From: engineering manager
Subject: kick-off, two-armed tabletop robot

Robotics labs and university groups ask us for a robot that records and repeats two-handed work at a table: sorting, packing, folding cloth. We will sell it from our catalogue at about 100 a year. It is a two-armed manipulation robot on a wheeled base that drives itself from table to table.

**The work**
- Tables are 500 to 850 mm high and 600 mm deep. The hands must reach the far edge at every height.
- Each arm lifts 1.5 kg in short moves, takes objects up to 75 mm wide and grips with 40 N at the fingertip.
- The software needs a depth view of the table from above and one at each hand, and must see obstacles all round the base.

**The building**
- It passes a clear doorway of 850 mm with its arms folded, and climbs 1:12 ramps.
- It drives at 0.8 m/s or more on indoor floors. Rooms are dry.
- It weighs 80 kg at most, the limit of the lifting platforms many customers have.

**Power and safety**
- It runs four hours on a charge at an average of 190 W. The supply is 24 V.
- The emergency stop is category 1 to IEC 60204-1.
- It must not tip with both arms stretched forward and loaded.

**Money**
- Parts and assembly should stay under €15,000 a robot. Tooling for the whole product is limited to €20,000.

**Who makes it**
- We have machining, sheet metal, welding, printing and assembly in house. Regular suppliers cast, forge, mould, form and extrude, and make gears, springs, boards, cables and coatings.

Customers repair these robots themselves, so units that fail must come out with ordinary tools.

The designer's answer:

**What the table asks of an arm**

The far edge of the table sets the arm's length. With the table edge 100 mm ahead of the arm's upright axis and the shoulder pivot 20 mm ahead of it, the fingertip must reach 680 mm forward. I choose 264 mm from shoulder to elbow, 252 mm to the wrist pivot (245 along, 60 up) and 272 mm to the fingertip, 788 mm in all. At the far edge the hand then slants down at about 49°, so it clears the table.

The worst load is 1.5 kg in the pads with the arm level. Its lever to the shoulder is 763 mm, so it asks 1.5 × 9.81 × 0.763 = 11.2 Nm. The arm's own weight adds about 15.5 Nm by estimate.

**Tables from 500 to 850 mm**

A fixed beam is simplest. Set for the 850 mm table, its shoulder stands 930 mm high; the far edge of the 500 mm table is then 430 mm lower and 680 mm away, or 805 mm in a line. The arm has 788 mm, and a longer one would need bigger joints. So the crossbeam rides on a lift.

The buffers allow 400 mm of travel and the end switches trip 6 mm before each, which leaves 388 mm. The beam's top travels from 504 to 892 mm and can stand 40 mm above every table. The low chassis runs under the table.

**Arm spacing against the doorway**

Arms 700 mm apart would give the hands more room. But the cable loops reach about 80 mm beyond each arm's axis, which makes 860 mm. At 590 mm the robot is about 750 mm wide. Both arms are alike, not mirrored, so each arm piece is made in one version.

**Joints and links**

Every arm axis uses a bought planetary module with motor, encoders and driver. Six large ones (9 Nm rated, 27 Nm peak) turn J1 to J3; eight small ones (3 and 7 Nm) turn J4 to J6 and the grippers. With 1.5 kg and each joint in its worst pose, the estimates are 26.7 Nm at J2, 14.9 at J3, 5.6 at J4 and 3.5 at J5. All exceed the rating and stay under the peak, so such poses are passed through and not held. J1 and J6 mainly accelerate the load.

A link hung on one output flange would load the module's bearing on one side. At J2 to J4 each fork therefore has a second bearing opposite the output. At J1 a 50 × 62 mm thin-section bearing and the module's own bearing share the overturning moment.

The upper arm is an eight-sided aluminium extrusion, 50 × 36 × 1.5 mm, bonded and screwed to milled motor seats. At its cable hole the section modulus is about 1,680 mm³, so 27 Nm gives 16 MPa. Even three times that at the hole's edge, 48 MPa, is under the 69 MPa or so that 6063-T6 stands in fatigue. The forearm is two milled plates, 3.5 mm thick in the blade.

**A grip that must not break its guide**

One pinion of 9 mm pitch radius drives two racks, so the fingers move together, 42 mm each. Two times 40 N on 9 mm is 0.72 Nm, and friction asks a share more. So the driver's current limit is set with a force gauge between the pads, at assembly and after each change of the module, until the fingertip gives 40 N. At the fingertip the grip loads each guide block with 40 N × 98 mm = 3.9 Nm, of the 18.6 Nm it bears. Pinion and racks are of a stainless steel that can be hardened; the fingers are printed nylon with rubber pads.

**Lift and column**

The upper body with both loads weighs about 20 kg, or 200 N. A braked servo with 0.64 Nm on a 5 mm ball screw gives 2π × 0.64 × 0.9 / 0.005 = 720 N. The brake is needed because a ball screw runs back under load.

With both arms stretched, the guides see about 100 Nm. Over blocks 96 mm apart on two rails, that is about 500 N a block. The masts are milled aluminium bars of 25 × 60 mm, 866 mm long. In steel the pair would weigh 13 kg more and bring a 72 kg robot to 85 kg, past the 80 kg limit.

**Keeping the drive wheels on a ramp**

The casters stand 290 mm ahead of and behind the drive wheels. At the foot of a 1:12 ramp the front pair has risen 24 mm, so a rigid wheel between them would hang 12 mm in the air. Each hub motor therefore sits on a sprung swing arm with 15 mm of travel each way. The spring presses with 275 N; through levers of 85 and 160 mm, and with the wheel's weight, the tyre bears about 180 N.

The ramp asks 72 × 9.81 / 12 = 59 N, or 2.5 Nm a wheel, of 6 Nm rated. At 680°/s the 170 mm wheels drive 1.0 m/s. The 9.6 kg battery lies behind the column, against the weight of the arms.

**Seeing**

The head's tilt axis stands 452 mm above the beam. Its depth camera pans 45° each way and tilts 60° down. A head of about 0.4 kg at 95 mm asks 0.4 Nm of a servo rated for 0.66. A camera stands over each gripper, and two scanners on opposite corners of the chassis look all round above the skirts.

**Pieces made without moulds**

An injection mould for a skirt 510 mm wide could use up the tooling limit alone. The large covers are vacuum-formed ABS, which asks for 3° of draft and rounded edges; both torso shells come off one plug. Small covers, clips and camera brackets are sintered nylon, which needs no tool and allows undercuts. At 100 robots a year the bearing and motor parts are milled or turned from aluminium. The chassis plate is 6 mm laser-cut steel, with its weight low.

**Cables that bend with the joints**

Power and CAN run from module to module, so each arm has one chain of leads. Saddles and clips hold the ends of the moving loops. An energy chain carries the leads from the chassis to the beam. At the ends of travel the arms' leads bend to about 14 to 17 mm at J1 and the wrist, and the head camera's lead to about 30 mm. That is tight, so I treat them as wear parts. How long they last isn't known: a bending test must show it before release, and loops that fail it need more length.

**Stopping**

The button opens a safety relay, which signals the computer, wheel driver and lift servo at once. Wheels and lift brake, and the arms are lowered. After five seconds two relays in series cut the drives, and the wheel and lift brakes fall in.

**Assembly and service**

Wheels and casters go on the chassis plate first, then the column, electronics and beam. The arm bases and the beam cover follow, then chest and head, then each arm from the shoulder outward. Leads are plugged and joints swept before the last covers close. The main switch, the reset button and the scanners sit on panels fixed to the chassis, so the skirts come off with no wire on them. The USB hub is changed from below, with the beam's tray off.

**Check against the brief**

- Table heights: met, 388 mm of travel for 350. Depth of 600 mm: met, with the hand slanted.
- 1.5 kg an arm: missed. J2 has about 1% of its peak torque left. J2 needs a stronger module, sized with the brakes below. With the upper arm upright, the arm holds only a few hundred grams without end.
- Objects of 75 mm: met, 84 mm. Grip of 40 N: met, by setting each gripper on the gauge. The module's rated 3 Nm would give 3 / (2 × 0.009) = 167 N without friction, so enough is left for friction. Even that would load a guide block with only 16.3 of its 18.6 Nm. Only the current limit keeps the module's peak torque off the guides.
- Camera views: met in layout. The wrist cameras must measure from the 110 mm or so to the fingertips, and the head camera's field must take in the whole table; both are to be checked in their data. All-round sensing: missed. The scanners look out about 260 mm above the floor and can miss lower obstacles. Short-range sensors low round the chassis must find these; their places and leads have to be worked out.
- Doorway: met, about 750 mm. Ramp: met, 12 of 15 mm of travel. Speed: met, 1.0 m/s.
- Mass: met by estimate, about 72 kg, to be weighed. That leaves about 8 kg for the changes to come.
- 24 V supply: met, with a battery of 25.6 V nominal.
- Four hours at 190 W: met. They take 760 Wh. A battery of 30 Ah, or 768 Wh, would give that only if it were new and emptied. 25.6 V × 40 Ah = 1,024 Wh is still 819 Wh when aged to 80%, which leaves 59 Wh for parking the arms. The pack is 150 mm high and ends 5 mm under the skirt's top.
- Category 1 stop: missed. Until the drives are cut, the arms depend on the computer to halt and lower them. Their modules have no brakes, so the arms sink if the supply fails without warning. J2 to J5 and the grippers need modules with brakes that can be released by hand, to free someone caught, and the safety relay must halt all arm modules without the computer. Such modules are longer and heavier, so their room and the torque at J4 must be checked.
- Tipping: to be tested. I estimate 100 N left on the rear casters with both arms stretched and loaded; a further 85 N down on a fingertip would lift them. Someone leaning on a gripper can't do that now, since it asks 67 Nm more of J2, which gives way first. The new J2 modules must likewise give way, brakes included, at 50 Nm at most. Arm and load take 26.7 Nm of that, so leaning on both grippers at once adds at most 2 × 23.3 / 0.788 = 59 N. All this is at a standstill. Braking with the arms out tips the robot further, so the software must fold them before it drives, or a safe braking limit has to be worked out.
- Guarding of the column's slot: missed. A finger can reach through it to the energy chain, whose bend comes within about 22 mm of the cover's roof. A band that moves with the beam must close the slot; its room has to be worked out.
- Repair with ordinary tools: met for the joint modules, which are held by screws and plugs. The force gauge that a new gripper module needs comes with the robot. Met for the wheel springs too: each housing has to be drawn down 59 mm, at the end against 275 N, which would otherwise take a press. Two M5 threaded rods, 100 mm long, with three nuts each, come with the robot. Turned into the plate through the screw holes, they draw the housing down by their lowest nuts with a spanner, or let it up. The upper two nuts, locked against each other, hold the rod with a second spanner. Otherwise it could turn out of the plate, and the spring would throw the housing up. Plate, travel, flange and nuts take 6 + 59 + 10 + 12 = 87 mm of the rod. The screws then take the rods' places one at a time. Meanwhile the other rod's lowest nut, tightened, holds 275 × 31 / 6 = 1,420 N, about a third of what a plain M5 rod bears. Before a hub motor is changed its spring must be let up, since the motor's clamp holds the sprung arm. Not met for the lift servo: its shaft must drop 14 mm to leave the coupling, and only 6 mm lie under it. The column would first have to come off the chassis, so an easier way out must be found.
- Cost and tooling: not costed. Formed and printed covers, bought modules and identical arms serve them. Quotes, also for the forming tools and the arm tube's extrusion die, must be added up against both limits before release.

The model that follows doesn't yet have the stronger J2 modules, the arms' brakes and their halt without the computer, the low sensors, the slot's band or an easier way out for the lift servo. Please don't release it before they are all in.

design.py (build123d, millimetres) builds the pieces and their assembly, and ends with product, the parts list, where each made piece names the folder of its shop programs. Its other words: bodies: what moves as one, the first standing still; joins: how the copies of a body hold; joints: a tree, each at 0 in the pose drawn; stops: copies that meet at the end of a range; couples: gears, screws, belts and cables; rolls: how it runs on the floor; springs: their two ends; order: each copy with the way it comes from, and how far; show: about six seconds of the product at work; along: threaded on before the wire is fixed; yearly: how many are made in a year; spec: the ratings, loads, sizes and flows of such a product; drives: what moves each axis; tools: tool points with their payload; harnesses: wires and cables with their ends, holds and runs, cut to length. Part 1 of 5:

FILE: design.py
"""Two-armed manipulation robot: wheeled chassis, lift column, crossbeam, torso with head, and two like six-axis arms with rack grippers."""
import math
from collections import defaultdict
from functools import cache

from build123d import *


# ---------------------------------------------------------------- pose and ranges
# J1 from straight ahead, J2 and J3 from folded, J4 downward, J5 to the left, J6, and each finger's way from shut
POSE = {"left": (6, 91, 73, 43, -41, 30, 0), "right": (27.5, 105, 93, 50, 9, 16, 7)}
RANGES = ((-165, 165), (0, 210), (0, 180), (-90, 90), (-90, 90), (-120, 120))  # the controller also keeps the arms off beam, torso and each other
HEAD_TILT, TILT_RANGE, PAN_RANGE = 52, (-15, 60), (-45, 45)
LIFT_RANGE = (-302, 98)  # from buffer to buffer; the end switches trip 6 before each
FINGER_STROKE = 42

# ---------------------------------------------------------------- fasteners (ISO 261, 273, 4762, 7380, 10642)
PITCH = {2: 0.4, 2.5: 0.45, 3: 0.5, 4: 0.7, 5: 0.8, 6: 1}
CLEARANCE = {2: 2.4, 2.5: 2.9, 3: 3.4, 4: 4.5, 5: 5.5, 6: 6.6}
COUNTERBORE = {2: 4.4, 2.5: 5.2, 3: 6.2, 4: 7.8, 5: 9.5, 6: 11}
CAP_HEAD = {2: 3.8, 2.5: 4.5, 3: 5.5, 4: 7, 5: 8.5, 6: 10}
HEX_KEY = {2: 1.5, 2.5: 2, 3: 2.5, 4: 3, 5: 4, 6: 5}
INSERT_LENGTH = {3: 5, 4: 6}
LEAD_IN = 0.4

# ---------------------------------------------------------------- joint modules: z out of the output, case face at z = 0, sockets toward +x
BIG_D, BIG_L = 57, 54
SMALL_D, SMALL_L = 56, 45
FLANGE_D, FLANGE_PROUD, FLANGE_DEEP = 35, 1, 8
OUTPUT_PCD, CASE_PCD, BACK_PCD, MODULE_THREAD = 27, 50, 28, 7.5
PILOT_D, PILOT_L, PILOT_PLAY = 12, 2, 0.04
BOSS_D, BOSS_HOLE = 34, 36
SOCKET_R, SOCKET_FROM_BACK = 16, (11, 18)  # two XT30 (2+2) sockets
IDLER = (17, 26, 5)  # bearing 6803
IDLER_SEAT = 25.98  # 26 N7
SLEW = (50, 62, 6)  # bearing 6710
SLEW_SEAT = 61.98  # 62 N7
SLIP_FIT, END_FLOAT = 0.02, 0.3  # inner rings slide on their shafts, so that no bearing pulls on a module or the ball screw
DOWEL, DOWEL_PRESS, DOWEL_SLIP, DOWEL_PROUD = (3, 10), 2.99, 3.02, 4.5
OUTPUT_DOWEL_ANGLES = (30, 150)  # they clock each link on its module and carry the torque; the wrist uses the first only
FRAME_DOWEL, FRAME_PRESS, FRAME_SLIP, FRAME_DOWEL_IN = (6, 16), 5.98, 6.02, 10
DIAMOND_HEAD, DIAMOND_LAND = 2.99, 1  # the second of them is a diamond pin, which lets the distance of the holes differ by 0.05
OVERRUN = 3  # J1 to J3 meet milled lugs so many degrees beyond their ranges
LUG_R, LUG_W, LUG_H, LUG_HALF, LUG_PLAY = 21, 4, 3.5, 10, 0.4
SADDLE_H, SADDLE_FLOOR, SADDLE_BRIDGE = 4, 2.5, 6.8  # screwed tie mounts anchor the cable loops
STUB_D, STUB_FLANGE, RUN_GAP, WEB = 38, 4, 1, 4

# ---------------------------------------------------------------- arm: x forward, y to its left, z up in each link
SHOULDER_OUT, SHOULDER_UP = 20, 40
UPPER_ARM, FOREARM, FOREARM_UP, WRIST, ROLL_FLANGE = 264, 245, 60, 68, 28
BASE_SQUARE, BASE_BOLTS, BASE_BOSS_D, BASE_Z = 76, 60, 68, (-18, -10, 0.5)
J1_FACE = -16
DECK_Z, DECK_X, DECK_POCKET = (1, 8), (-20, 32), -4
DECK_SCREWS = [(x, 4.5) for x in (-13, 7, 27)]
DECK_DOWELS = [(x, 4.5) for x in (-7, 21)]  # they carry the torque of J2 and line up its two bearings
DECK_TIE, CHEEK_TIE, FOREARM_TIES = (-29, 12), (0, 18), [(55, 40), (155.5, 63)]
J1_LUG_Z = (-11.5, -7)
BIG_FACE, SMALL_FACE = -27, -22  # y of the pitch modules' case faces
FORK = -BIG_FACE + WEB + RUN_GAP
CHEEK_T, IDLER_CHEEK_T, SHOULDER_R, ELBOW_R = 5, 7, 25, 27
TUBE_W, TUBE_H, TUBE_WALL, TUBE_CHAMFER = 50, 36, 1.5, 6
SEAT_R, SEAT_FLARE, SEAT_END = 30.5, 31, 52
SEAT_SPIGOT, BOND_LINE = 32, 0.15  # bonded into the tube with epoxy, which 27 Nm shears with 0.7 MPa
TUBE_SCREWS = [(SEAT_END + x, z) for x in (7, 25) for z in (-6, 6)]
PORT_X, PORT_FLOOR, PORT_SCREWS = 45, 22, [(38, -13), (38, 13)]
GROMMET_AT, GROMMET_HOLE = (97, -4), 22
PLATE_IN, PLATE_OUT, RING_OUT, RING_R = 19, 22.5, 26, 31
ELBOW_SCREWS, FRONT_SPACER = [(26, 32), (45, 31), (64, 31)], (150, 47)
ELBOW_DOWELS = [(35.5, 31.5), (54.5, 31)]
SPACER_D, SPACER_THREAD = 9, 11
ELBOW_ARM_OUT, ELBOW_SCREW_SEAT = 35.5, 31
COVER_SCREWS = [(136, 46), (184, 46)]
COVER_HALF, COVER_WIDE, COVER_RIDGE, COVER_WALL = 25, 37, 93, 1.6
WRIST_LEAD_OUT, WINDOW_CLIP_SCREW, WINDOW_SILL, CAMERA_LEAD_X = (198, 57), (198, 46), 52, 186
SHELF_Z, SHELF_BACK, HORN_TOP = (35, 39), 35, 52
WRIST_FORK = (SMALL_FACE - WEB - RUN_GAP, SMALL_FACE + SMALL_L + STUB_FLANGE + RUN_GAP)
HORN_SCREWS = [(39.5, 39.5), (39.5, 47.5)]  # countersunk: their cones carry the torque of J4 without play
CAP_D, CAP_TOP, CAP_EDGE, CAP_TIE, YAW_SOCKETS = 62, 87, 0.6, 6, 120
ROLL_FACE, ROLL_TOP, ROLL_COVER_D, ROLL_COVER_BACK = ROLL_FLANGE - FLANGE_PROUD, (29, 34), 61, 2.5

# ---------------------------------------------------------------- gripper: x from the J6 flange, the fingers slide along y
BODY_X, BODY_AF, BODY_TOP, BODY_BORE = (7, 68), 60, 33, 56.5
GRIP_FACE, ADAPTER_SCREW_X = BODY_X[1] - WEB, 12
RAIL_X, RAIL_Z, RAIL_W, RAIL_H, RAIL_ENDS, RAIL_HOLES = 73, 18.5, 9, 6.5, (-37.5, 57.5), range(-30, 51, 20)  # MGN9H: holes at 20, block holes 15 x 16, M3 x 3 deep
RAIL_SCREWS, RAIL_SCREW_SEAT, RAIL_LIP = RAIL_HOLES[:4], 3, 1
BLOCK_Y, BLOCK_L, BLOCK_H, BLOCK_STEEL, BLOCK_THREAD, BLOCK_HOLES = -8, 39.9, 10, 29.9, 3, [(y, z) for y in (-8, 8) for z in (-7.5, 7.5)]
GRIP_NEWTONS = 40  # set by the module's current limit; at the fingertip this asks 3.9 of a guide block's 18.6 Nm, and the module's rated torque 16.2
CARRIER_T = 5.5
CARRIER_X = (RAIL_X + BLOCK_H, RAIL_X + BLOCK_H + CARRIER_T)
GEAR_MODULE, PINION_TEETH, GEAR_WIDTH, BACKLASH = 1, 18, 6, 0.08
PINION_R = GEAR_MODULE * PINION_TEETH / 2
RACK_Y, RACK_BACK, RACK_GAPS = (-66, 26), 15, range(-20, 3)
RACK_SCREWS, FINGER_SCREWS = [(15, 11.5), (22, 11.5)], [(34, -2), (34, 11)]
FINGER_SEAT, FINGER_TIP, PAD_FROM, PAD_T = 95, 176, 116, 1
FINGER_ROWS = [(CARRIER_X[1], 12, 44, 21), (98, 12, 47, 22), (PAD_FROM, PAD_T, 31, 16), (142, PAD_T, 16, 10.5), (FINGER_TIP, PAD_T, 4, 4)]  # x, inner y, outer y, half depth
CAMERA_AT, CAMERA_SLANT, CAMERA_SIDE, CAMERA_DEEP = (76, 0, 71), 28, 42, 23
PLUG_COVER_SCREW, PLUG_COVER_H = (GRIP_FACE + WEB / 2, 0), 9
BRACKET_SCREWS = [(x, y) for x in (22, 38) for y in (-8.5, 8.5)]  # the last one also holds the camera lead's saddle

# ---------------------------------------------------------------- beam
BEAM_TOP, ARM_X = 800, 295
BEAM_H, BEAM_EDGE, SHELL_WALL, DRAFT, SEAM_GAP = 78, 9, 2.5, 3, 0.5
COAT = 0.12  # filler and paint on the formed covers
BEAM_PLAN = [(57, -90, 12), (82, -62, 25), (364, -62, 54), (364, 50, 54), (100, 112, 60)]
TRAY_Z, TRAY_INSET, TRAY_WALL, TRAY_SCREW_Z = (707.8, 725), 3.5, 2.2, 717.5
TRAY_RAIL_X, TRAY_SCREW_SPAN, TRAY_RAIL_SCREWS = 213, 64, [(-30, -32), (30, -32)]
CORE_HALF, CORE_W, CORE_H, CORE_WALL = 256, 80, 40, 4
ARM_PLATE_T = 10
CORE_TOP = BEAM_TOP + BASE_Z[0] - ARM_PLATE_T
CORE_BOTTOM = CORE_TOP - CORE_H
ARM_PLATE_SCREWS = [(x, y) for x in (-95, -55) for y in (-18, 18)]
OUTRIGGER_HALF, OUTRIGGER_WAIST, OUTRIGGER_FLANGE, OUTRIGGER_Z = 23, 30, 50, (726, 788)
OUTRIGGER_FRONT = [(x, CORE_BOTTOM + z) for x in (-43, 43) for z in (11, 29)]
OUTRIGGER_DOWELS = [(x, CORE_BOTTOM + CORE_H / 2) for x in (-30, 30)]
CORE_SLOT = (7.5, 6.04)  # the first dowel locates the core in a hole, the second levels it in this slot
OUTRIGGER_REAR = [(x, z) for x in (-13, 13) for z in (734, 762)]
OUTRIGGER_KEY = 2  # its tail sits so deep in a groove of the carriage
ARM_BOARD, ARM_BOARD_X, ARM_BOARD_HOLES = (76, 44), 135, [(-33, 0), (33, 0)]
BOARD_T, STANDOFF = 1.6, 6
HUB_AT, HUB_SCREWS = (0, 23, CORE_TOP), [(-22, 0), (22, 0)]
ARM_LEAD_X, ARM_LEAD_Z, SERVICE_LEAD, SERVICE_HOLE = 290, 752, (345, 12), 14

# ---------------------------------------------------------------- torso and head
TORSO_Y, TORSO_R, STEM_HALF, CHEST_HALF, TORSO_CHAMFER = -26, 40, 59, 99, (10, 6)
FLARE_Z, TILT_Z, NECK_FLOOR, NECK_HALF = (1102, 1170), 1252, 1200, 35
SPINE, SPINE_WALL, SPINE_Z = 40, 4, (CORE_TOP + 10, NECK_FLOOR - 6)
SPINE_SCREWS = (SPINE_Z[0] + 26, SPINE_Z[0] + 42, SPINE_Z[1] - 12)
SPINE_TIE_X, SPINE_TIES = 10, {"spine": 830, "waist": 945, "chest": 1060, "neck": 1175}
FOOT_SCREWS, FOOT_POSTS = [(x, y) for x in (-28, 28) for y in (-31, -11)], [(-42, -40), (42, -40)]
RIB_Z, RIB_LEG, RIB_SCREW_Y, NECK_SCREW_Y = (860, 1060), 32, 11, 9
SERVO_X, SERVO_W, SERVO_L, HORN_D, HORN_T, HORN_PCD = (-35.25, 11.25), 28.5, 34, 20.5, 2, 16  # 430-size bus servo
SERVO_FRONT = [(x, y) for x in (-32, 8) for y in (-11, 11)]
SERVO_FOOT = [(y, -SERVO_L / 2 + z) for y in (-8, 8) for z in (-6, 6)]
PAN_AT = (36, 0, 51)
HEAD_X, HEAD_SEAM, HEAD_H, HEAD_CHIN, HEAD_BROW, HEAD_CORNER, HEAD_WALL = (-36, 47), -15, 94, 45, 83, 18, 2.5
HEAD_FLOOR, HEAD_LUGS, VISOR_X = 4, [(-36, 70), (36, 70)], 28
HEAD_CAMERA_AT, HEAD_CAMERA_HOLES = (19, 0, 24), 45

# ---------------------------------------------------------------- column
COLUMN_HALF, COLUMN_Y, COLUMN_SEAM, COLUMN_Z, COLUMN_R = 157, (145, 310), 195, (224, 992), 28
SLOT_HALF, SLOT_Z = 25, (385, 962)  # its ends leave a finger 25 of room (ISO 13854)
STOP_Y, PANEL_HOLE = 226, 22.3  # IEC 60947-5-1 panel hole
STOP_DEPTH, STOP_COLLAR, STOP_REST_X, STOP_REST_SCREWS = 18, 10, 26, [(0, STOP_Y - 14), (0, STOP_Y + 14)]
PLATE_Z, PLATE_EDGE, PLATE_MOUTH = (62, 68), 0.5, 0.3
MAST_Z, MAST_X, MAST_W, MAST_Y = (PLATE_Z[1] + 12, 946), 112.5, 25, (216, 276)
MAST_IN = MAST_X - MAST_W / 2
MAST_END_SCREWS = [(x, y) for x in (-MAST_X, MAST_X) for y in (228, 264)]
MAST_END_DOWELS = [(x, y) for x in (-MAST_X, MAST_X) for y in (239, 253)]
RAIL_SHOULDER = 2.5
MAST_FOOT_SCREWS = [(x, y) for x in (-140, 140) for y in (188, 240, 292)]
GUIDE_Z, GUIDE_L, GUIDE_H, GUIDE_HOLES = 320, 580, 28, range(20, 580, 60)  # HGR15 rail, HGH15 blocks with holes 26 x 26
CARRIAGE_Y, CARRIAGE_Z, GUIDE_BLOCK_Z = (176, MAST_Y[0] - GUIDE_H), (628, 788), (660, 756)
SCREW_AT, SCREW_LEAD = (56, 216), 5
NUT_Z, NUT_BRACKET_SCREWS = (690, 722), [(SCREW_AT[0] + x, z) for x in (-20, 20) for z in (698, 714)]
MOTOR_BRIDGE_Z, BEARING_BRIDGE_Z, BRIDGE_T, BRIDGE_Y, BRIDGE_SCREWS = 218, 284, 12, (182, 276), (234, 258)
BRIDGE_DOWELS, BRIDGE_DOWEL_L, BRIDGE_WINDOW = (223, 269), 35, (-78, 8, 204, 264)
CHAIN_Y, CHAIN_R, CHAIN_W, CHAIN_T, CHAIN_BEND_Z, CHAIN_ENDS = 156, 48, 30, 20, 860, (768, 668)  # 395 of links: one stays straight at each end of the lift
CHAIN_BEND, CHAIN_BRACKET, CHAIN_PITCH = (CHAIN_Y + CHAIN_R, CHAIN_BEND_Z), 20, 21
CHAIN_BAR_Y = (CHAIN_Y + 2 * CHAIN_R + CHAIN_T / 2, MAST_Y[1])
CHAIN_BAR_SCREWS = [(sum(CHAIN_BAR_Y) / 2, CHAIN_ENDS[1] + z) for z in (-22, 10)]
COVER_BLOCK_Z, COVER_BLOCK_SCREWS = (380, 620), (232, 256)
SENSOR_Z, SENSOR_SCREWS, SENSOR_T = (332, 880), (222, 232), 11
SENSOR_GAP = 1  # a 4 mm sensor sees aluminium at 1.6

# ---------------------------------------------------------------- chassis
CHASSIS_Y, CHASSIS_HALF, SKIRT_Z, SKIRT_R = 140, (255, 370), (50, 226), 90
WHEEL_D, WHEEL_W, WHEEL_X, AXLE_D, AXLE_FLATS, CLAMP_X = 170, 46, 200, 16, 14, 150
CLAMP_SCREWS, CLAMP_Z, CLAMP_TAIL = [(x, y) for x in (-10, 10) for y in (-16, 16)], (1, 15), 31
# Each drive wheel hangs on a swing arm under the plate and bears 180 N, 20 more or less at the ends of its 15 mm up and down; the casters bear the rest.
# These sizes count from the axle.
SWING_W, SWING_T, SWING_SEAT, SWING_PIVOT, SWING_WINDOW = 36, 14, 24, (-160, -42), (-35, 29)
PIVOT_LUG, PIVOT_PRESS, PIVOT_SCREWS, BUSH = 12, 5.98, [(x, SWING_PIVOT[0] - 16) for x in (-12, 12)], (6, 8, 10)
SPRING_Y, SPRING_WIRE, SPRING_D, SPRING_COILS, SPRING_FREE, SPRING_FITTED = -75, 3.2, 27, 17, 144, 85
SPRING_SEAT, SPRING_BORE = SWING_PIVOT[1] + SWING_T / 2 - 2, SPRING_D + 1.5
HOUSING_FLANGE, HOUSING_SCREWS = 10, [(0, SPRING_Y - 25), (0, SPRING_Y + 25)]
CASTER_AT, CASTER_BOLTS, CASTER_TRAIL, CASTER_D, CASTER_H, CASTER_ROOM = (185, 290), 44, 25, 75, 100, 58
# A caster's bracket, and the panel that stands on it in a window of the skirt; these sizes count from the swivel, y outward.
CORNER_Y, CORNER_W, CORNER_SCREWS, CORNER_SCREW_SEAT = (-95, 30), 60, [(x, y) for x in (-11, 11) for y in (-87, -69)], PLATE_Z[1] + 19
PANEL_Y, PANEL_POSTS, PANEL_POST_L = (-95, 25), [(-23, -87), (23, -87), (0, 17)], 110
PANEL_Z = SKIRT_Z[1] - SHELL_WALL
MAIN_SWITCH_AT, RESET_AT, CHARGE_AT = (0, -70), (0, -35), (0, -4)
LIDAR_AT, LIDAR_SIDE, LIDAR_H, LIDAR_HOLES, LIDAR_LEAD = (0, -30), 56, (23, 41), 43, (0, -12)
PILLARS = [(side * x, CHASSIS_Y + way * y) for way in (-1, 1) for side in (-1, 1) for x, y in ((210, 106), (140, 215))]
BATTERY_AT, BATTERY, BATTERY_SCREWS = (0, 403), (250, 160, 150), [(x, y) for x in (-70, 70) for y in (-88, 88)]  # behind the column, against the arms' weight
DRIVER_AT, DRIVER_SCREWS = (0, 100), [(x, y) for x in (-41, 41) for y in (-58, 58)]
COMPUTER_AT, COMPUTER_SCREWS = (55, -150), [(x, y) for x in (-50, 50) for y in (-55, 55)]
SAFETY_AT, SAFETY_SCREWS = (200, 290), [(-42, 0), (42, 0)]
POWER_BOARD, POWER_BOARD_AT = (200, 100), (10, -30)
POWER_BOARD_HOLES = [(x, y) for x in (-95, -35, 35, 95) for y in (-45, 45)]

# ---------------------------------------------------------------- cables, and what each load draws without end
USB_D, DATA_D, BUS_D, TRUNK_D, LIFT_TRUNK_D = 3.6, 3, 4.1, 6.2, 10.2
VOLTS, AMPS = 24, {"arm": 5, "lift": 4, "wheels": 7, "computer": 2.5, "neck": 0.5, "hub": 0.5}


# ================================================================ sketches and features
def polar(r, angle, about=(0, 0)):
    return about[0] + r * math.cos(math.radians(angle)), about[1] + r * math.sin(math.radians(angle))


def circle_of(pcd, angles, about=(0, 0)):
    return [polar(pcd / 2, a, about) for a in angles]


def square_of(side, about=(0, 0)):
    return [(about[0] + u * side / 2, about[1] + v * side / 2) for u in (-1, 1) for v in (-1, 1)]


def both_sides(half):
    return half + [(-u, *rest) for u, *rest in reversed(half)]


def disc(d, at=(0, 0)):
    with BuildSketch() as s:
        with Locations(at):
            Circle(d / 2)
    return s.sketch


def outline(*corners):
    """A polygon; a third number rounds that corner."""
    with BuildSketch() as s:
        Polygon(*[c[:2] for c in corners], align=None)
        for c in corners:
            if len(c) > 2 and c[2] > 0:
                fillet(s.vertices().sort_by_distance((c[0], c[1], 0))[0], c[2])
    return s.sketch


def rect(u0, u1, v0, v1, r=0):
    return outline((u0, v0, r), (u1, v0, r), (u1, v1, r), (u0, v1, r))


def pad(w, h, r=0, at=(0, 0)):
    return rect(at[0] - w / 2, at[0] + w / 2, at[1] - h / 2, at[1] + h / 2, r)


def octagon(w, h, c):
    return both_sides([(w / 2 - c, -h / 2), (w / 2, c - h / 2), (w / 2, h / 2 - c), (w / 2 - c, h / 2)])


def arc_slot(r, width, start, end):
    with BuildSketch() as s:
        SlotArc(Edge.make_three_point_arc(*[polar(r, a) for a in (start, (start + end) / 2, end)]), width)
    return s.sketch


def belt(*wheels):
    """The outline of tangents and arcs round circles (u, v, r), anticlockwise; a negative r is a hollow."""
    spans = []
    for a, b in zip(wheels, wheels[1:] + wheels[:1]):
        way = math.degrees(math.atan2(b[1] - a[1], b[0] - a[0]) - math.acos((a[2] - b[2]) / math.dist(a[:2], b[:2])))
        spans.append((way, polar(a[2], way, a), polar(b[2], way, b)))
    with BuildSketch() as s:
        with BuildLine():
            for wheel, before, after in zip(wheels, spans[-1:] + spans[:-1], spans):
                turn = (after[0] - before[0]) % 360 - (360 if wheel[2] < 0 else 0)
                ThreePointArc(before[2], polar(wheel[2], before[0] + turn / 2, wheel), after[1])
                Line(after[1], after[2])
        make_face()
    return s.sketch


WORLD = Location()
ADD, CUT, KEEP = Mode.ADD, Mode.SUBTRACT, Mode.INTERSECT
DOWN = (Align.CENTER, Align.CENTER, Align.MAX)


def extrude_x(sketch, x0, x1, mode=ADD):
    """The sketch's coordinates are y and z."""
    extrude(Plane.YZ.offset(x0) * sketch, x1 - x0, dir=(1, 0, 0), mode=mode)


def extrude_y(sketch, y0, y1, mode=ADD):
    """The sketch's coordinates are x and z."""
    extrude(Plane.XZ.offset(-y0) * sketch, y1 - y0, dir=(0, 1, 0), mode=mode)


def extrude_z(sketch, z0, z1, mode=ADD):
    extrude(Plane.XY.offset(z0) * sketch, z1 - z0, dir=(0, 0, 1), mode=mode)


def revolve_z(profile, at=WORLD, mode=ADD):
    """The profile's coordinates are radius and z."""
    revolve(at * (Plane.XZ * outline(*profile)), Axis.Z.located(at), mode=mode)


def frame(origin, z, x=None):
    return Plane(origin, x_dir=x, z_dir=z).location


def on_x(x, out, points):
    """Places on a face, each with its z out of the material."""
    return [frame((x, y, z), (out, 0, 0), (0, 1, 0)) for y, z in points]


def on_y(y, out, points):
    return [frame((x, y, z), (0, out, 0), (1, 0, 0)) for x, z in points]


def on_z(z, out, points):
    return [frame((x, y, z), (0, 0, out), (1, 0, 0)) for x, y in points]


def within(where, places):
    return [where * p for p in places]


def sunk(places, depth):
    return [p * Pos(0, 0, -depth) for p in places]


def drilled(places, d, depth):
    with Locations(*places):
        Cylinder(d / 2, depth, align=DOWN, mode=CUT)


def bosses(places, d, depth):
    with Locations(*places):
        Cylinder(d / 2, depth, align=DOWN)


def tapped(places, m, depth, blind=True):
    drilled(places, m, depth)
    if blind:
        drilled(places, m - PITCH[m], depth + 3 * PITCH[m])


def cleared(places, m, depth, counterbore=0):
    drilled(places, CLEARANCE[m], depth)
    if counterbore:
        drilled(places, COUNTERBORE[m], counterbore)


def countersunk(places, m, depth):
    drilled(places, CLEARANCE[m], depth)
    with Locations(*places):
        Cone(m / 2, 1.12 * m, 0.62 * m, align=DOWN, mode=CUT)


def insert_holes(places, m):
    drilled(places, m + 1, INSERT_LENGTH[m] + 3)


def bearing_seat(at, d, depth, relief_d, relief):
    """A bore with its lead-in, and a shoulder for the outer ring only."""
    r = d / 2
    revolve_z([(0, 0), (r + LEAD_IN, 0), (r, -LEAD_IN), (r, -depth), (relief_d / 2, -depth), (relief_d / 2, -depth - relief), (0, -depth - relief)], at, CUT)


PILOT_R = (PILOT_D - PILOT_PLAY) / 2
PILOT = [(0, -PILOT_L), (PILOT_R - LEAD_IN, -PILOT_L), (PILOT_R, LEAD_IN - PILOT_L), (PILOT_R, 0)]
OUTPUT_6, OUTPUT_3 = circle_of(OUTPUT_PCD, range(0, 360, 60)), circle_of(OUTPUT_PCD, (60, 180, 300))
CASE_6, CASE_4 = circle_of(CASE_PCD, range(30, 360, 60)), circle_of(CASE_PCD, (30, 150, 210, 330))
BACK_3 = circle_of(BACK_PCD, (0, 120, 240))
HORN_4 = circle_of(HORN_PCD, range(45, 360, 90))
OUTPUT_DOWELS = circle_of(OUTPUT_PCD, OUTPUT_DOWEL_ANGLES)


def output_boss(module, height):
    """The boss and pilot that meet a module's output flange."""
    revolve_z(PILOT + [(BOSS_D / 2, 0), (BOSS_D / 2, height), (0, height)], module * Pos(0, 0, FLANGE_PROUD))


def on_module(module, z, points, out=1):
    return within(module, on_z(z, out, points))


def output_dowels(module, count=2):
    """On the face of the link that meets this module's output."""
    return on_module(module, FLANGE_PROUD, OUTPUT_DOWELS[:count], -1)


# Where each module lies in the link that holds its case, or that its output turns
J1_MODULE = Pos(0, 0, J1_FACE)
BIG_PITCH = frame((0, BIG_FACE, 0), (0, -1, 0), (1, 0, 0))
J2_OUTPUT = Pos(SHOULDER_OUT, 0, SHOULDER_UP) * BIG_PITCH
SMALL_PITCH = frame((0, SMALL_FACE, 0), (0, -1, 0), (-1, 0, 0))
ELBOW_END = Pos(UPPER_ARM, 0, 0) * Rot(0, 180, 0)
J4_MODULE = Pos(FOREARM, 0, FOREARM_UP) * SMALL_PITCH
YAW_OUTPUT = frame((0, 0, SHELF_Z[1]), (0, 0, -1), (1, 0, 0))
J5_MODULE = Pos(WRIST, 0, 0) * Rot(0, 0, YAW_SOCKETS) * YAW_OUTPUT
J6_MODULE = frame((ROLL_FACE, 0, 0), (1, 0, 0), (0, 0, -1))
TOOL = frame((0, 0, 0), (1, 0, 0), (0, 1, 0))
GRIP_MODULE = Pos(GRIP_FACE, 0, 0) * TOOL
WRIST_CAMERA = Pos(CAMERA_AT) * Rot(0, CAMERA_SLANT, 0)
OUTPUT_SEAT = FLANGE_PROUD + 6  # the heads of the output screws bear here


# ================================================================ arm
def j1_lug(r0, r1):
    """Turntable and base each have one; the two share what J1's range leaves of a full turn."""
    half = (180 - RANGES[0][1] - OVERRUN) / 2
    return outline(polar(r0, -half), polar(r1, -half), polar(r1, half), polar(r0, half))


def base_well():
    r = SLEW[1] / 2 - 2
    with BuildSketch() as s:
        Circle(r)
        add(j1_lug(19.5, r + 2), rotation=180, mode=CUT)
        fillet(s.vertices().group_by(Axis.X)[0], 2.2)
    return s.sketch


def make_arm_base():
    under, flange, top = BASE_Z
    with BuildPart() as p:
        extrude_z(pad(BASE_SQUARE, BASE_SQUARE, 8), under, flange)
        extrude_z(disc(BASE_BOSS_D + 5), flange, -SHELL_WALL)  # the beam cover lies on this ledge
        extrude_z(disc(BASE_BOSS_D), flange, top)
        bearing_seat(Pos(0, 0, top), SLEW_SEAT, SLEW[2], SLEW[1] - 3, top - SLEW[2] - J1_LUG_Z[1])
        extrude_z(base_well(), J1_FACE + WEB, J1_LUG_Z[1], CUT)
        extrude_z(disc(BIG_D + 0.1), under, J1_FACE, CUT)
        extrude_z(disc(BOSS_HOLE), under, top, CUT)
        countersunk(on_module(J1_MODULE, WEB, CASE_6), 3, WEB)
        cleared(on_z(flange, 1, square_of(BASE_BOLTS)), 5, flange - under)
    return p.part


HUB_LOW, HUB_LUG_R = BASE_Z[2] - SLEW[2] - 1, 24


def turntable_hub(collar=BOSS_D / 2):
    face, r = J1_FACE + FLANGE_PROUD, (SLEW[0] - SLIP_FIT) / 2
    step = [(BOSS_D / 2, J1_LUG_Z[0]), (collar, J1_LUG_Z[0])] if collar > BOSS_D / 2 else []
    return [(u, face + v) for u, v in PILOT] + [(BOSS_D / 2, face), *step, (collar, HUB_LOW), (r - LEAD_IN, HUB_LOW), (r, HUB_LOW + LEAD_IN), (r, DECK_Z[0])]


def hub_collar():
    with BuildSketch() as s:
        Circle(BOSS_D / 2 + 0.2)
        add(j1_lug(10, HUB_LUG_R))
        fillet(s.vertices().group_by(Axis.X)[-2], 2.2)
    return s.sketch


def make_turntable():
    with BuildPart() as p:
        extrude_z(outline((-36, -FORK, 19), (DECK_X[1], -FORK, 1), (DECK_X[1], FORK, 1), (-36, FORK, 19)), *DECK_Z)
        revolve_z(turntable_hub() + [(0, DECK_Z[0])])
        extrude_z(hub_collar(), J1_LUG_Z[0], HUB_LOW)
        drilled(output_dowels(J1_MODULE), DOWEL_PRESS, 12)
        extrude_z(disc(42), DECK_POCKET, DECK_Z[1], CUT)
        cleared(on_z(DECK_POCKET, 1, OUTPUT_6), 3, 12)
        for side in (-1, 1):
            tapped(on_y(side * FORK, side, DECK_SCREWS), 3, 7)
            drilled(on_y(side * FORK, side, DECK_DOWELS), DOWEL_PRESS, DOWEL[1] - DOWEL_PROUD + 0.3)
        tapped(on_z(DECK_Z[1], 1, [DECK_TIE]), 3, DECK_Z[1] - DECK_Z[0], blind=False)
    return p.part


def shoulder_cheek_outline():
    return belt((SHOULDER_OUT, SHOULDER_UP, SHOULDER_R), (DECK_X[0] + 3, DECK_Z[0] + 3, 3), (DECK_X[1] - 1, DECK_Z[0] + 5, 5))


def stop_groove(module, span):
    """The motor seat's lug runs in it; folded, the lug points back."""
    reach = LUG_HALF + OVERRUN - math.degrees(LUG_PLAY / 2 / LUG_R)
    groove = arc_slot(LUG_R, LUG_W + LUG_PLAY, 180 - span[1] - reach, 180 - span[0] + reach)
    extrude(module * Pos(0, 0, WEB) * groove, LUG_H + LUG_PLAY, dir=(0, -1, 0), mode=CUT)


def make_shoulder_drive_cheek():
    with BuildPart() as p:
        extrude_y(shoulder_cheek_outline(), -FORK - CHEEK_T, -FORK)
        output_boss(J2_OUTPUT, WEB)
        stop_groove(J2_OUTPUT, RANGES[1])
        cleared(on_module(J2_OUTPUT, OUTPUT_SEAT + 3, OUTPUT_6), 3, 9, 3)
        drilled(output_dowels(J2_OUTPUT), DOWEL_PRESS, 9)
        cleared(on_y(-FORK - CHEEK_T, -1, DECK_SCREWS), 3, CHEEK_T)
        drilled(on_y(-FORK, 1, DECK_DOWELS), DOWEL_SLIP, CHEEK_T)
    return p.part


def idler_seat(y, at=(0, 0)):
    bearing_seat(on_y(y, -1, [at])[0], IDLER_SEAT, IDLER[2], IDLER[1] - 3, 0.6)


def make_shoulder_idler_cheek():
    with BuildPart() as p:
        extrude_y(shoulder_cheek_outline(), FORK, FORK + CHEEK_T)
        extrude_y(disc(BOSS_D, (SHOULDER_OUT, SHOULDER_UP)), FORK, FORK + IDLER_CHEEK_T)
        idler_seat(FORK, (SHOULDER_OUT, SHOULDER_UP))
        cleared(on_y(FORK + CHEEK_T, 1, DECK_SCREWS), 3, CHEEK_T)
        drilled(on_y(FORK, -1, DECK_DOWELS), DOWEL_SLIP, CHEEK_T)
        tapped(on_y(FORK + CHEEK_T, 1, [CHEEK_TIE]), 3, CHEEK_T, blind=False)
    return p.part


def stub_profile():
    r, shoulder, end = (IDLER[0] - SLIP_FIT) / 2, STUB_FLANGE + RUN_GAP - END_FLOAT, STUB_FLANGE + RUN_GAP + IDLER[2]
    return [(0, end), (r - LEAD_IN, end), (r, end - LEAD_IN), (r, shoulder), (r + 1.2, shoulder), (r + 1.2, STUB_FLANGE), (STUB_D / 2 - LEAD_IN, STUB_FLANGE), (STUB_D / 2, STUB_FLANGE - LEAD_IN), (STUB_D / 2, 0)]


def make_idler_stub():
    with BuildPart() as p:
        revolve_z(stub_profile() + [(0, 0)])
        countersunk(on_z(STUB_FLANGE, 1, BACK_3), 3, STUB_FLANGE)
    return p.part


def tube_section(inset=0):
    return octagon(TUBE_W - 2 * inset, TUBE_H - 2 * inset, TUBE_CHAMFER - 0.6 * inset)


def make_motor_seat():
    wide, half = WEB - BIG_FACE, TUBE_H / 2
    with BuildPart() as p:
        extrude_z(outline((0, -wide), (SEAT_FLARE, -wide), (SEAT_END, -TUBE_W / 2), (SEAT_END, TUBE_W / 2), (SEAT_FLARE, wide), (0, wide)), -half, half)
        extrude_z(rect(0, 41, -4, 4, 2), -half - 1.5, half + 1.5)  # zeroing lugs
        extrude_y(disc(BIG_D + 0.2), BIG_FACE, wide, CUT)
        extrude_y(disc(2 * SEAT_R), -wide, BIG_FACE)
        fillet(p.edges().filter_by(Axis.Y).filter_by(lambda e: abs(abs(e.center().Z) - half) < 0.01 and e.center().Y < BIG_FACE and e.center().X < SEAT_FLARE), 4.5)
        extrude_y(arc_slot(LUG_R, LUG_W, -LUG_HALF, LUG_HALF), -wide - LUG_H, -wide)
        extrude_x(outline(*tube_section(TUBE_WALL + BOND_LINE)), SEAT_END, SEAT_END + SEAT_SPIGOT - 2)
        extrude_x(outline(*tube_section(TUBE_WALL + BOND_LINE + LEAD_IN)), SEAT_END, SEAT_END + SEAT_SPIGOT)  # its nose leads the tube on
        extrude_x(pad(38, 29, 6.5), 0, SEAT_END + SEAT_SPIGOT, CUT)  # cable way
        extrude_y(rect(SEAT_FLARE + 2, SEAT_END, -half, half), PORT_FLOOR, wide, CUT)  # seat of the port clip
        extrude_y(rect(0, SEAT_END - 2, -10, 10, 4.5), 10, wide, CUT)  # the plugs pass here
        extrude_y(disc(BOSS_HOLE), -wide, BIG_FACE, CUT)
        countersunk(on_module(BIG_PITCH, WEB, CASE_6), 3, WEB)
        tapped(on_y(PORT_FLOOR, 1, PORT_SCREWS), 2.5, 10, blind=False)
        for side in (-1, 1):
            tapped(on_y(side * TUBE_W / 2, side, TUBE_SCREWS), 3, 8, blind=False)
    return p.part


def make_port_clip():
    with BuildPart() as p:
        extrude_z(outline((SEAT_FLARE + 2.3, PORT_FLOOR), (SEAT_END - 0.3, PORT_FLOOR), (SEAT_END - 0.3, TUBE_W / 2 + 1), (SEAT_FLARE + 2.3, 30.4)), -TUBE_H / 2, TUBE_H / 2)
        extrude_y(disc(TRUNK_D, (PORT_X, 0)), PORT_FLOOR, FORK, CUT)
        extrude_y(rect(SEAT_FLARE, PORT_X, -1.5, 1.5), PORT_FLOOR, FORK, CUT)
        cleared(on_y(FORK, 1, PORT_SCREWS), 2.5, FORK - PORT_FLOOR, FORK - PORT_FLOOR - 3)
    return p.part


GROMMET = ELBOW_END * on_z(-TUBE_H / 2, -1, [GROMMET_AT])[0]


def make_upper_arm_tube():
    with BuildPart() as p:
        extrude_x(outline(*tube_section()), SEAT_END, UPPER_ARM - SEAT_END)
        extrude_x(outline(*tube_section(TUBE_WALL)), SEAT_END, UPPER_ARM - SEAT_END, CUT)
        for end in (WORLD, ELBOW_END):
            cleared(within(end, on_y(TUBE_W / 2, 1, TUBE_SCREWS)), 3, TUBE_W)
        drilled([GROMMET], GROMMET_HOLE, TUBE_WALL)
    return p.part


def elbow_cheek(side, thickness):
    """A hub on the elbow axis, and an arm whose pad steps in to the forearm plate."""
    first, last = ELBOW_SCREWS[0], ELBOW_SCREWS[-1]
    extrude_y(belt((0, 0, ELBOW_R), (66, -24, -40), (*last, 6.5), (*first, 6.5)), side * FORK, side * ELBOW_ARM_OUT)
    extrude_y(disc(2 * ELBOW_R), side * FORK, side * (FORK + thickness))
    extrude_y(belt((*first, 6.5), (*last, 6.5)), side * PLATE_OUT, side * FORK)
    cleared(on_y(side * ELBOW_ARM_OUT, side, ELBOW_SCREWS), 4, ELBOW_ARM_OUT - PLATE_OUT, ELBOW_ARM_OUT - ELBOW_SCREW_SEAT)
    drilled(on_y(side * PLATE_OUT, -side, ELBOW_DOWELS), DOWEL_PRESS, DOWEL[1] - DOWEL_PROUD + 0.3)


def make_elbow_drive_cheek():
    with BuildPart() as p:
        elbow_cheek(-1, CHEEK_T)
        output_boss(BIG_PITCH, WEB)
        stop_groove(BIG_PITCH * Rot(0, 0, 180), RANGES[2])
        cleared(on_module(BIG_PITCH, OUTPUT_SEAT + 3, OUTPUT_6), 3, 9, 3)
        drilled(output_dowels(BIG_PITCH), DOWEL_PRESS, 9)
    return p.part


def make_elbow_idler_cheek():
    with BuildPart() as p:
        elbow_cheek(1, IDLER_CHEEK_T)
        idler_seat(FORK)
    return p.part


def forearm_plate(side):
    """A windowed blade that ends in the bright ring round the J4 module."""
    axis = (FOREARM, FOREARM_UP)
    extrude_y(belt((*axis, RING_R), (219, 84.5, -4.5), (80, 70, 10), (25, 42, 6), (25, 31, 6), (68, 31, 7), (106, 20, -20), (210, 30, -10)), side * PLATE_IN, side * PLATE_OUT)
    extrude_y(disc(2 * RING_R, axis), side * PLATE_IN, side * RING_OUT)
    for window in (outline((41, 45, 4.5), (86, 45, 4.5), (100, 52, 4.5), (100, 73, 4.5), (80, 73, 4.5)), rect(107, 152, 54, 73, 4.5), rect(159, 208, WINDOW_SILL, 73, 4.5)):
        extrude_y(window, side * PLATE_IN, side * PLATE_OUT, CUT)
    cleared(on_y(side * PLATE_OUT, side, ELBOW_SCREWS), 4, WEB)
    drilled(on_y(side * PLATE_OUT, side, ELBOW_DOWELS), DOWEL_SLIP, WEB)
    countersunk(on_y(side * PLATE_OUT, side, [FRONT_SPACER]), 4, WEB)
    tapped(on_y(side * PLATE_OUT, side, COVER_SCREWS), 2.5, WEB, blind=False)


def make_forearm_drive_plate():
    with BuildPart() as p:
        forearm_plate(-1)
        bearing_seat(on_y(-PLATE_IN, 1, [(FOREARM, FOREARM_UP)])[0], SMALL_D + 0.1, -SMALL_FACE - PLATE_IN, BOSS_HOLE, WEB)
        countersunk(on_module(J4_MODULE, WEB, CASE_4), 3, WEB)
        tapped(on_y(-PLATE_IN, 1, FOREARM_TIES), 3, WEB, blind=False)
    return p.part


def make_forearm_idler_plate():
    with BuildPart() as p:
        forearm_plate(1)
        bearing_seat(on_y(PLATE_IN, -1, [(FOREARM, FOREARM_UP)])[0], SMALL_D + 0.1, RING_OUT, BOSS_HOLE, 1)
        tapped(on_y(PLATE_OUT, 1, [WINDOW_CLIP_SCREW]), 2.5, WEB, blind=False)
    return p.part


def make_window_clip():
    """Grips the wrist loop where it leaves the forearm; its tongue stands on the window's sill."""
    x, z = WRIST_LEAD_OUT
    with BuildPart() as p:
        extrude_y(rect(x - 5, x + 5, WINDOW_CLIP_SCREW[1] - 4, z + 4.5, 2), PLATE_OUT, COVER_HALF)
        extrude_y(rect(x - 5, x + 5, WINDOW_SILL + 0.1, z + 4.5, 2), PLATE_IN + 1, PLATE_OUT)
        extrude_y(disc(BUS_D, WRIST_LEAD_OUT), PLATE_IN, COVER_HALF, CUT)
        extrude_y(rect(x - 1.4, x + 1.4, z, z + 5), PLATE_IN, COVER_HALF, CUT)
        cleared(on_y(COVER_HALF, 1, [WINDOW_CLIP_SCREW]), 2.5, WEB)
    return p.part


def make_forearm_spacer():
    with BuildPart() as p:
        extrude_z(disc(SPACER_D), -PLATE_IN, PLATE_IN)
        chamfer(p.edges().filter_by(GeomType.CIRCLE), LEAD_IN)
        for side in (-1, 1):
            tapped(on_z(side * PLATE_IN, side, [(0, 0)]), 4, SPACER_THREAD)
    return p.part


@cache
def forearm_facets(inset):
    """The forearm cover as a solid: a ridged beam and a wider hood over the elbow, every facet drawn in by inset."""
    peak, nape, back, heel = (74, 0, COVER_RIDGE), (6, 0, 66), (-30, 0, 40), (-41, 0, 12)
    roof = [(peak, (FOREARM, 0, COVER_RIDGE), (76, 19, 88)), (nape, peak, (76, 19, 88)), (back, nape, (9, 19, 61)), (heel, back, (-27, 19, 38))]
    beam = [((0, 19, 88), (1, 19, 88), (0, COVER_HALF, 81))]
    hood = [((0, 20.5, 86), (1, 20.5, 86), (0, COVER_WIDE, 42)), ((88, COVER_HALF, 72), (124, COVER_HALF, 42), (70, COVER_WIDE, 42))]
    solids = []
    for half, facets, front in ((COVER_HALF, roof + beam, FOREARM), (COVER_WIDE, roof + hood, 150)):
        with BuildPart() as p:
            extrude_x(rect(inset - half, half - inset, -20 - inset, 100), -50, front + inset)
            for a, b, c in facets:
                for side in (1, -1):
                    u, v, w = (Vector(x, side * y, z) for x, y, z in (a, b, c))
                    split(bisect_by=Plane(u, z_dir=(v - u).cross(w - u) * side).offset(-inset), keep=Keep.BOTTOM)
        solids.append(p.part)
    return solids[0] + solids[1]


def forearm_hollow():
    with BuildPart() as p:
        add(forearm_facets(COVER_WALL))
        for side in (-1, 1):  # the heels beside the upper arm stay thick
            extrude_y(rect(-50, -8, -25, 40), side * (FORK + 0.8), side * COVER_WIDE, CUT)
    return p.part


def make_forearm_cover():
    arch = ELBOW_R + 2
    with BuildPart() as p:
        add(forearm_facets(0))
        add(forearm_hollow(), mode=CUT)
        extrude_y(outline((-50, -4), (-20, -4), (-6, 28.5), (18, 39.5, 10), (234, 39.5), (234, 100), (-50, 100)), -50, 50, KEEP)
        extrude_y(belt((0, 0, arch), (0, -30, arch)), -50, 50, CUT)
        extrude_y(rect(-60, 0, -20, 22), -FORK - 0.5, FORK + 0.5, CUT)  # the upper arm swings in here
        extrude_y(belt((FOREARM, FOREARM_UP, RING_R + 0.5), (FOREARM, 0, RING_R + 0.5)), -50, 50, CUT)
        extrude_z(pad(24, 15, 7, (26, 0)), 50, 100, CUT)  # the elbow loop enters
        extrude_z(belt((CAMERA_LEAD_X, 0, 4), (CAMERA_LEAD_X + 7, -30, 9)), 78, 100, CUT)  # the camera lead leaves
        extrude_y(belt((*WRIST_LEAD_OUT, 7), (WRIST_LEAD_OUT[0], 20, 7)), 0, 50, CUT)  # the wrist loop leaves
        for side in (-1, 1):
            bosses(on_y(side * COVER_HALF, side, COVER_SCREWS), 8, COVER_HALF - PLATE_OUT)
            cleared(on_y(side * COVER_HALF, side, COVER_SCREWS), 2.5, WEB)
    return p.part


def wrist_cheek_outline():
    return belt((0, 0, 21), (29, 20, 6), (39.5, 30.5, -4.5), (43, 38, 3), (42, HORN_TOP - 4, 4), (34, HORN_TOP - 6, 6))


def make_wrist_drive_cheek():
    with BuildPart() as p:
        extrude_y(wrist_cheek_outline(), WRIST_FORK[0] - WEB, WRIST_FORK[0])
        output_boss(SMALL_PITCH, WEB)
        cleared(on_module(SMALL_PITCH, OUTPUT_SEAT + 2, OUTPUT_3), 3, 8, 2)
        drilled(output_dowels(SMALL_PITCH, 1), DOWEL_PRESS, 8)
        countersunk(on_y(WRIST_FORK[0] - WEB, -1, HORN_SCREWS), 3, WEB)
    return p.part


def make_wrist_idler_cheek():
    with BuildPart() as p:
        extrude_y(wrist_cheek_outline(), WRIST_FORK[1], WRIST_FORK[1] + WEB)
        extrude_y(belt((0, 0, 17), (25, 22, 6)), WRIST_FORK[1], WRIST_FORK[1] + IDLER_CHEEK_T)
        idler_seat(WRIST_FORK[1])
        countersunk(on_y(WRIST_FORK[1] + WEB, 1, HORN_SCREWS), 3, WEB)
    return p.part


def make_wrist_shelf():
    axis, horn = (WRIST, 0), SHELF_BACK + 11
    with BuildPart() as p:
        extrude_z(rect(SHELF_BACK, horn, WRIST_FORK[0], -12), SHELF_Z[0], HORN_TOP)
        extrude_z(rect(SHELF_BACK, horn, 12, WRIST_FORK[1]), SHELF_Z[0], HORN_TOP)
        extrude_z(disc(CAP_D + 0.6, axis), SHELF_Z[1], HORN_TOP, CUT)
        extrude_z(outline((SHELF_BACK, WRIST_FORK[0]), (horn, WRIST_FORK[0]), polar(CAP_D / 2, 260, axis), polar(CAP_D / 2, 98, axis), (horn, WRIST_FORK[1]), (SHELF_BACK, WRIST_FORK[1])), *SHELF_Z)
        extrude_z(disc(CAP_D, axis), *SHELF_Z)
        extrude_z(disc(BOSS_HOLE, axis), *SHELF_Z, CUT)
        countersunk(on_module(J5_MODULE, WEB, CASE_4), 3, WEB)
        for side, y in zip((-1, 1), WRIST_FORK):
            tapped(on_y(y, side, HORN_SCREWS), 3, 7)
    return p.part

CAP_L, CAP_FLOOR, CAP_BORE = CAP_TOP - SHELF_Z[1] - 0.3, CAP_TOP - SHELF_Z[1] - SMALL_L, CAP_D - 3


def socket_window(back, way=1):
    """The opening over a module's two sockets, across and along its axis."""
    return pad(25, 17, 3.5, (0, back + way * sum(SOCKET_FROM_BACK) / 2))


def wrist_cap_blank():
    """The cup over the J5 module, closed end down."""
    with BuildPart() as p:
        revolve_z([(0, 0), (CAP_D / 2 - CAP_EDGE, 0), (CAP_D / 2, CAP_EDGE), (CAP_D / 2, CAP_L), (CAP_BORE / 2, CAP_L), (CAP_BORE / 2, CAP_FLOOR), (0, CAP_FLOOR)])
    return p.part


def make_wrist_cap():
    with BuildPart() as p:
        add(wrist_cap_blank())
        extrude_x(socket_window(CAP_FLOOR), 0, CAP_D, CUT)
        for y in (-4.5, 4.5):  # a cable tie passes behind the bridge between these slots
            extrude_x(pad(3.4, 4.4, 1.6, (y, CAP_FLOOR + SMALL_L - CAP_TIE)), 0, CAP_D, CUT)
        cleared(on_z(0, -1, BACK_3), 3, CAP_FLOOR)
    return p.part


def make_roll_bracket():
    with BuildPart() as p:
        extrude_x(belt((0, 0, 29.5), *both_sides([(25.5, 26, -6.5), (17, ROLL_TOP[1] - 2, 2)])), ROLL_FACE, ROLL_FACE + WEB)
        extrude_z(rect(0, ROLL_FACE + WEB, -19, 19), *ROLL_TOP)
        extrude_z(disc(38), *ROLL_TOP)
        output_boss(YAW_OUTPUT, WEB)
        extrude_x(disc(BOSS_HOLE), ROLL_FACE, ROLL_FACE + WEB, CUT)
        countersunk(on_module(YAW_OUTPUT, OUTPUT_SEAT + 3, OUTPUT_3), 3, 9)
        drilled(output_dowels(YAW_OUTPUT, 1), DOWEL_PRESS, 9)
        countersunk(on_module(J6_MODULE, WEB, CASE_4), 3, WEB)
    return p.part


def make_roll_cover():
    back, front = ROLL_FACE - SMALL_L, ROLL_FACE - 0.3
    with BuildPart() as p:
        extrude_x(disc(ROLL_COVER_D), back - ROLL_COVER_BACK, front)
        fillet(p.edges().filter_by(GeomType.CIRCLE).sort_by(Axis.X)[0], 2)
        extrude_z(disc(CAP_D - 1.6), 0, ROLL_TOP[1])
        extrude_x(pad(80, 80), back - ROLL_COVER_BACK, front, KEEP)
        extrude_x(disc(SMALL_D + 0.8), back, front, CUT)
        extrude_z(belt((0, 0, 19.4), (40, 0, 19.4)), ROLL_TOP[0] - 1.5, ROLL_TOP[1], CUT)
        extrude_z(rect(back, front, -12, 12), 0, ROLL_TOP[1], CUT)
        extrude_z(Rot(0, 0, -90) * socket_window(back), -ROLL_COVER_D, 0, CUT)
        extrude_y(pad(7, 8, 1.5, (back + 4, 4)), 0, ROLL_COVER_D, CUT)  # the module's lamp shows here
        cleared(on_module(J6_MODULE, -SMALL_L - ROLL_COVER_BACK, BACK_3, -1), 3, ROLL_COVER_BACK)
    return p.part


# ================================================================ gripper
ADAPTER_END, ADAPTER_BORE = 16.5, 46
ADAPTER_SCREWS = [Rot(0, 0, a) * frame((BODY_AF / 2, 0, ADAPTER_SCREW_X), (1, 0, 0)) for a in range(45, 360, 90)]


def adapter_profile():
    r = BODY_BORE / 2 - 0.03
    return PILOT + [(BOSS_D / 2, 0), (BOSS_D / 2, WEB), (BODY_AF / 2 - 0.5, WEB), (BODY_AF / 2 - 0.5, BODY_X[0]), (r, BODY_X[0]), (r, ADAPTER_END - LEAD_IN), (r - LEAD_IN, ADAPTER_END)]


def make_gripper_adapter():
    with BuildPart() as p:
        revolve_z(adapter_profile() + [(ADAPTER_BORE / 2, ADAPTER_END), (ADAPTER_BORE / 2, BODY_X[0]), (0, BODY_X[0])])
        cleared(on_z(BODY_X[0], 1, OUTPUT_3), 3, BODY_X[0])
        drilled(on_z(0, -1, OUTPUT_DOWELS[:1]), DOWEL_PRESS, BODY_X[0])
        tapped(ADAPTER_SCREWS, 3, 8, blind=False)
    return p.part


def make_gripper_body():
    half = BODY_AF / 2
    flat = half * math.tan(math.radians(22.5))
    with BuildPart() as p:
        extrude_x(outline(*both_sides([(flat, -half, 4), (half, -flat, 4), (half, flat, 4), (flat, half), (flat, BODY_TOP)])), *BODY_X)
        fillet(p.edges().filter_by(Axis.X).filter_by(lambda e: abs(e.center().Z - half) < 0.01), 6.5)
        bearing_seat(on_x(BODY_X[0], -1, [(0, 0)])[0], BODY_BORE, GRIP_FACE - BODY_X[0], BOSS_HOLE, WEB)
        extrude_y(Rot(0, 0, -90) * socket_window(GRIP_FACE - SMALL_L), 0, BODY_AF, CUT)
        cleared(on_module(GRIP_MODULE, WEB, CASE_4), 3, WEB)
        cleared(on_x(BODY_X[1], 1, [(y, side * RAIL_Z) for y in RAIL_SCREWS[1:3] for side in (-1, 1)]), 3, WEB)  # room for the tips of the rails' screws
        cleared(within(TOOL, ADAPTER_SCREWS), 3, 3)
        tapped(on_z(BODY_TOP, 1, BRACKET_SCREWS), 3, 8, blind=False)
        tapped(on_y(half, 1, [PLUG_COVER_SCREW]), 2, 6)
    return p.part


GRIP_LEAD = (GRIP_FACE - SMALL_L + SOCKET_FROM_BACK[0], BODY_AF / 2 + 4, -13)


def make_plug_cover():
    """It sits in the window over the gripper's plug, and grips the lead."""
    face, (x, y, z) = BODY_AF / 2, GRIP_LEAD
    middle = (GRIP_FACE - SMALL_L + sum(SOCKET_FROM_BACK) / 2, 0)
    with BuildPart() as p:
        extrude_y(pad(24, 29, 3, middle), face, face + PLUG_COVER_H)
        chamfer(p.edges().group_by(Axis.Y)[-1], 1.5)
        extrude_y(rect(middle[0], BODY_X[1] - 0.2, -4, 4), face, face + 3)
        extrude_y(rect(middle[0] + 6.5, middle[0] + 8.3, -8, 8), face - 1.4, face)
        extrude_y(pad(15, 23, 2, (middle[0] - 1, 0)), face, face + PLUG_COVER_H - 1.5, CUT)
        extrude_z(belt((x, y, BUS_D / 2), (x, face - 4, 0.6)), z - 3, z + 3, CUT)
        cleared(on_y(face + 3, 1, [PLUG_COVER_SCREW]), 2, 3)
    return p.part


def make_rail_plate():
    with BuildPart() as p:
        extrude_x(pad(67, 50, 2), BODY_X[1], RAIL_X + RAIL_LIP)
        extrude_x(pad(70, 2 * RAIL_Z + RAIL_W), RAIL_X, RAIL_X + RAIL_LIP, CUT)  # each rail lies against a lip
        extrude_x(disc(BOSS_HOLE), BODY_X[1], BODY_X[1] + 1, CUT)
        extrude_x(disc(22), BODY_X[1], RAIL_X, CUT)
        countersunk(on_module(GRIP_MODULE, RAIL_X - GRIP_FACE, CASE_4), 3, RAIL_X - BODY_X[1])
        tapped(on_x(RAIL_X, 1, [(side * y, side * RAIL_Z) for y in RAIL_SCREWS for side in (-1, 1)]), 3, RAIL_X - BODY_X[1], blind=False)
    return p.part


PINION_FLANGE, PINION_SHAFT, PINION_BORE, PINION_FILLET = 3, 12, 8, 0.8
PINION_Z = (CARRIER_X[1] + 0.5 - GRIP_FACE - FLANGE_PROUD, CARRIER_X[1] + 0.5 + GEAR_WIDTH - GRIP_FACE - FLANGE_PROUD)


def pinion_outline():
    """Involute teeth of 20 degrees."""
    base, root, tip = PINION_R * math.cos(math.radians(20)), PINION_R - 1.25 * GEAR_MODULE, PINION_R + GEAR_MODULE
    involute = lambda r: math.degrees(math.tan(math.acos(base / r)) - math.acos(base / r))
    half = lambda r: 90 / PINION_TEETH - math.degrees(BACKLASH / 2 / PINION_R) + involute(PINION_R) - involute(r)
    step = 360 / PINION_TEETH
    with BuildSketch() as s:
        with BuildLine():
            for k in range(PINION_TEETH):
                for side in (-1, 1):
                    Line(polar(root, k * step + side * half(base)), polar(base, k * step + side * half(base)))
                    ThreePointArc(*[polar(r, k * step + side * half(r)) for r in (base, PINION_R + 0.1, tip)])
                ThreePointArc(*[polar(tip, k * step + side * half(tip)) for side in (-1, 0, 1)])
                ThreePointArc(polar(root, k * step + half(base)), polar(root, (k + 0.5) * step), polar(root, (k + 1) * step - half(base)))
        make_face()
    return s.sketch


def make_pinion():
    neck = PINION_SHAFT / 2
    with BuildPart() as p:
        revolve_z(PILOT + [(FLANGE_D / 2, 0), (FLANGE_D / 2, PINION_FLANGE), (neck, PINION_FLANGE, PINION_FILLET), (neck, PINION_Z[0], PINION_FILLET), (neck + 1, PINION_Z[0]), (neck + 1, PINION_Z[1]), (0, PINION_Z[1])])
        extrude_z(pinion_outline(), *PINION_Z)
        extrude_z(disc(PINION_BORE), -PILOT_L, PINION_Z[1], CUT)
        countersunk(on_z(PINION_FLANGE, 1, OUTPUT_3), 3, PINION_FLANGE)
    return p.part
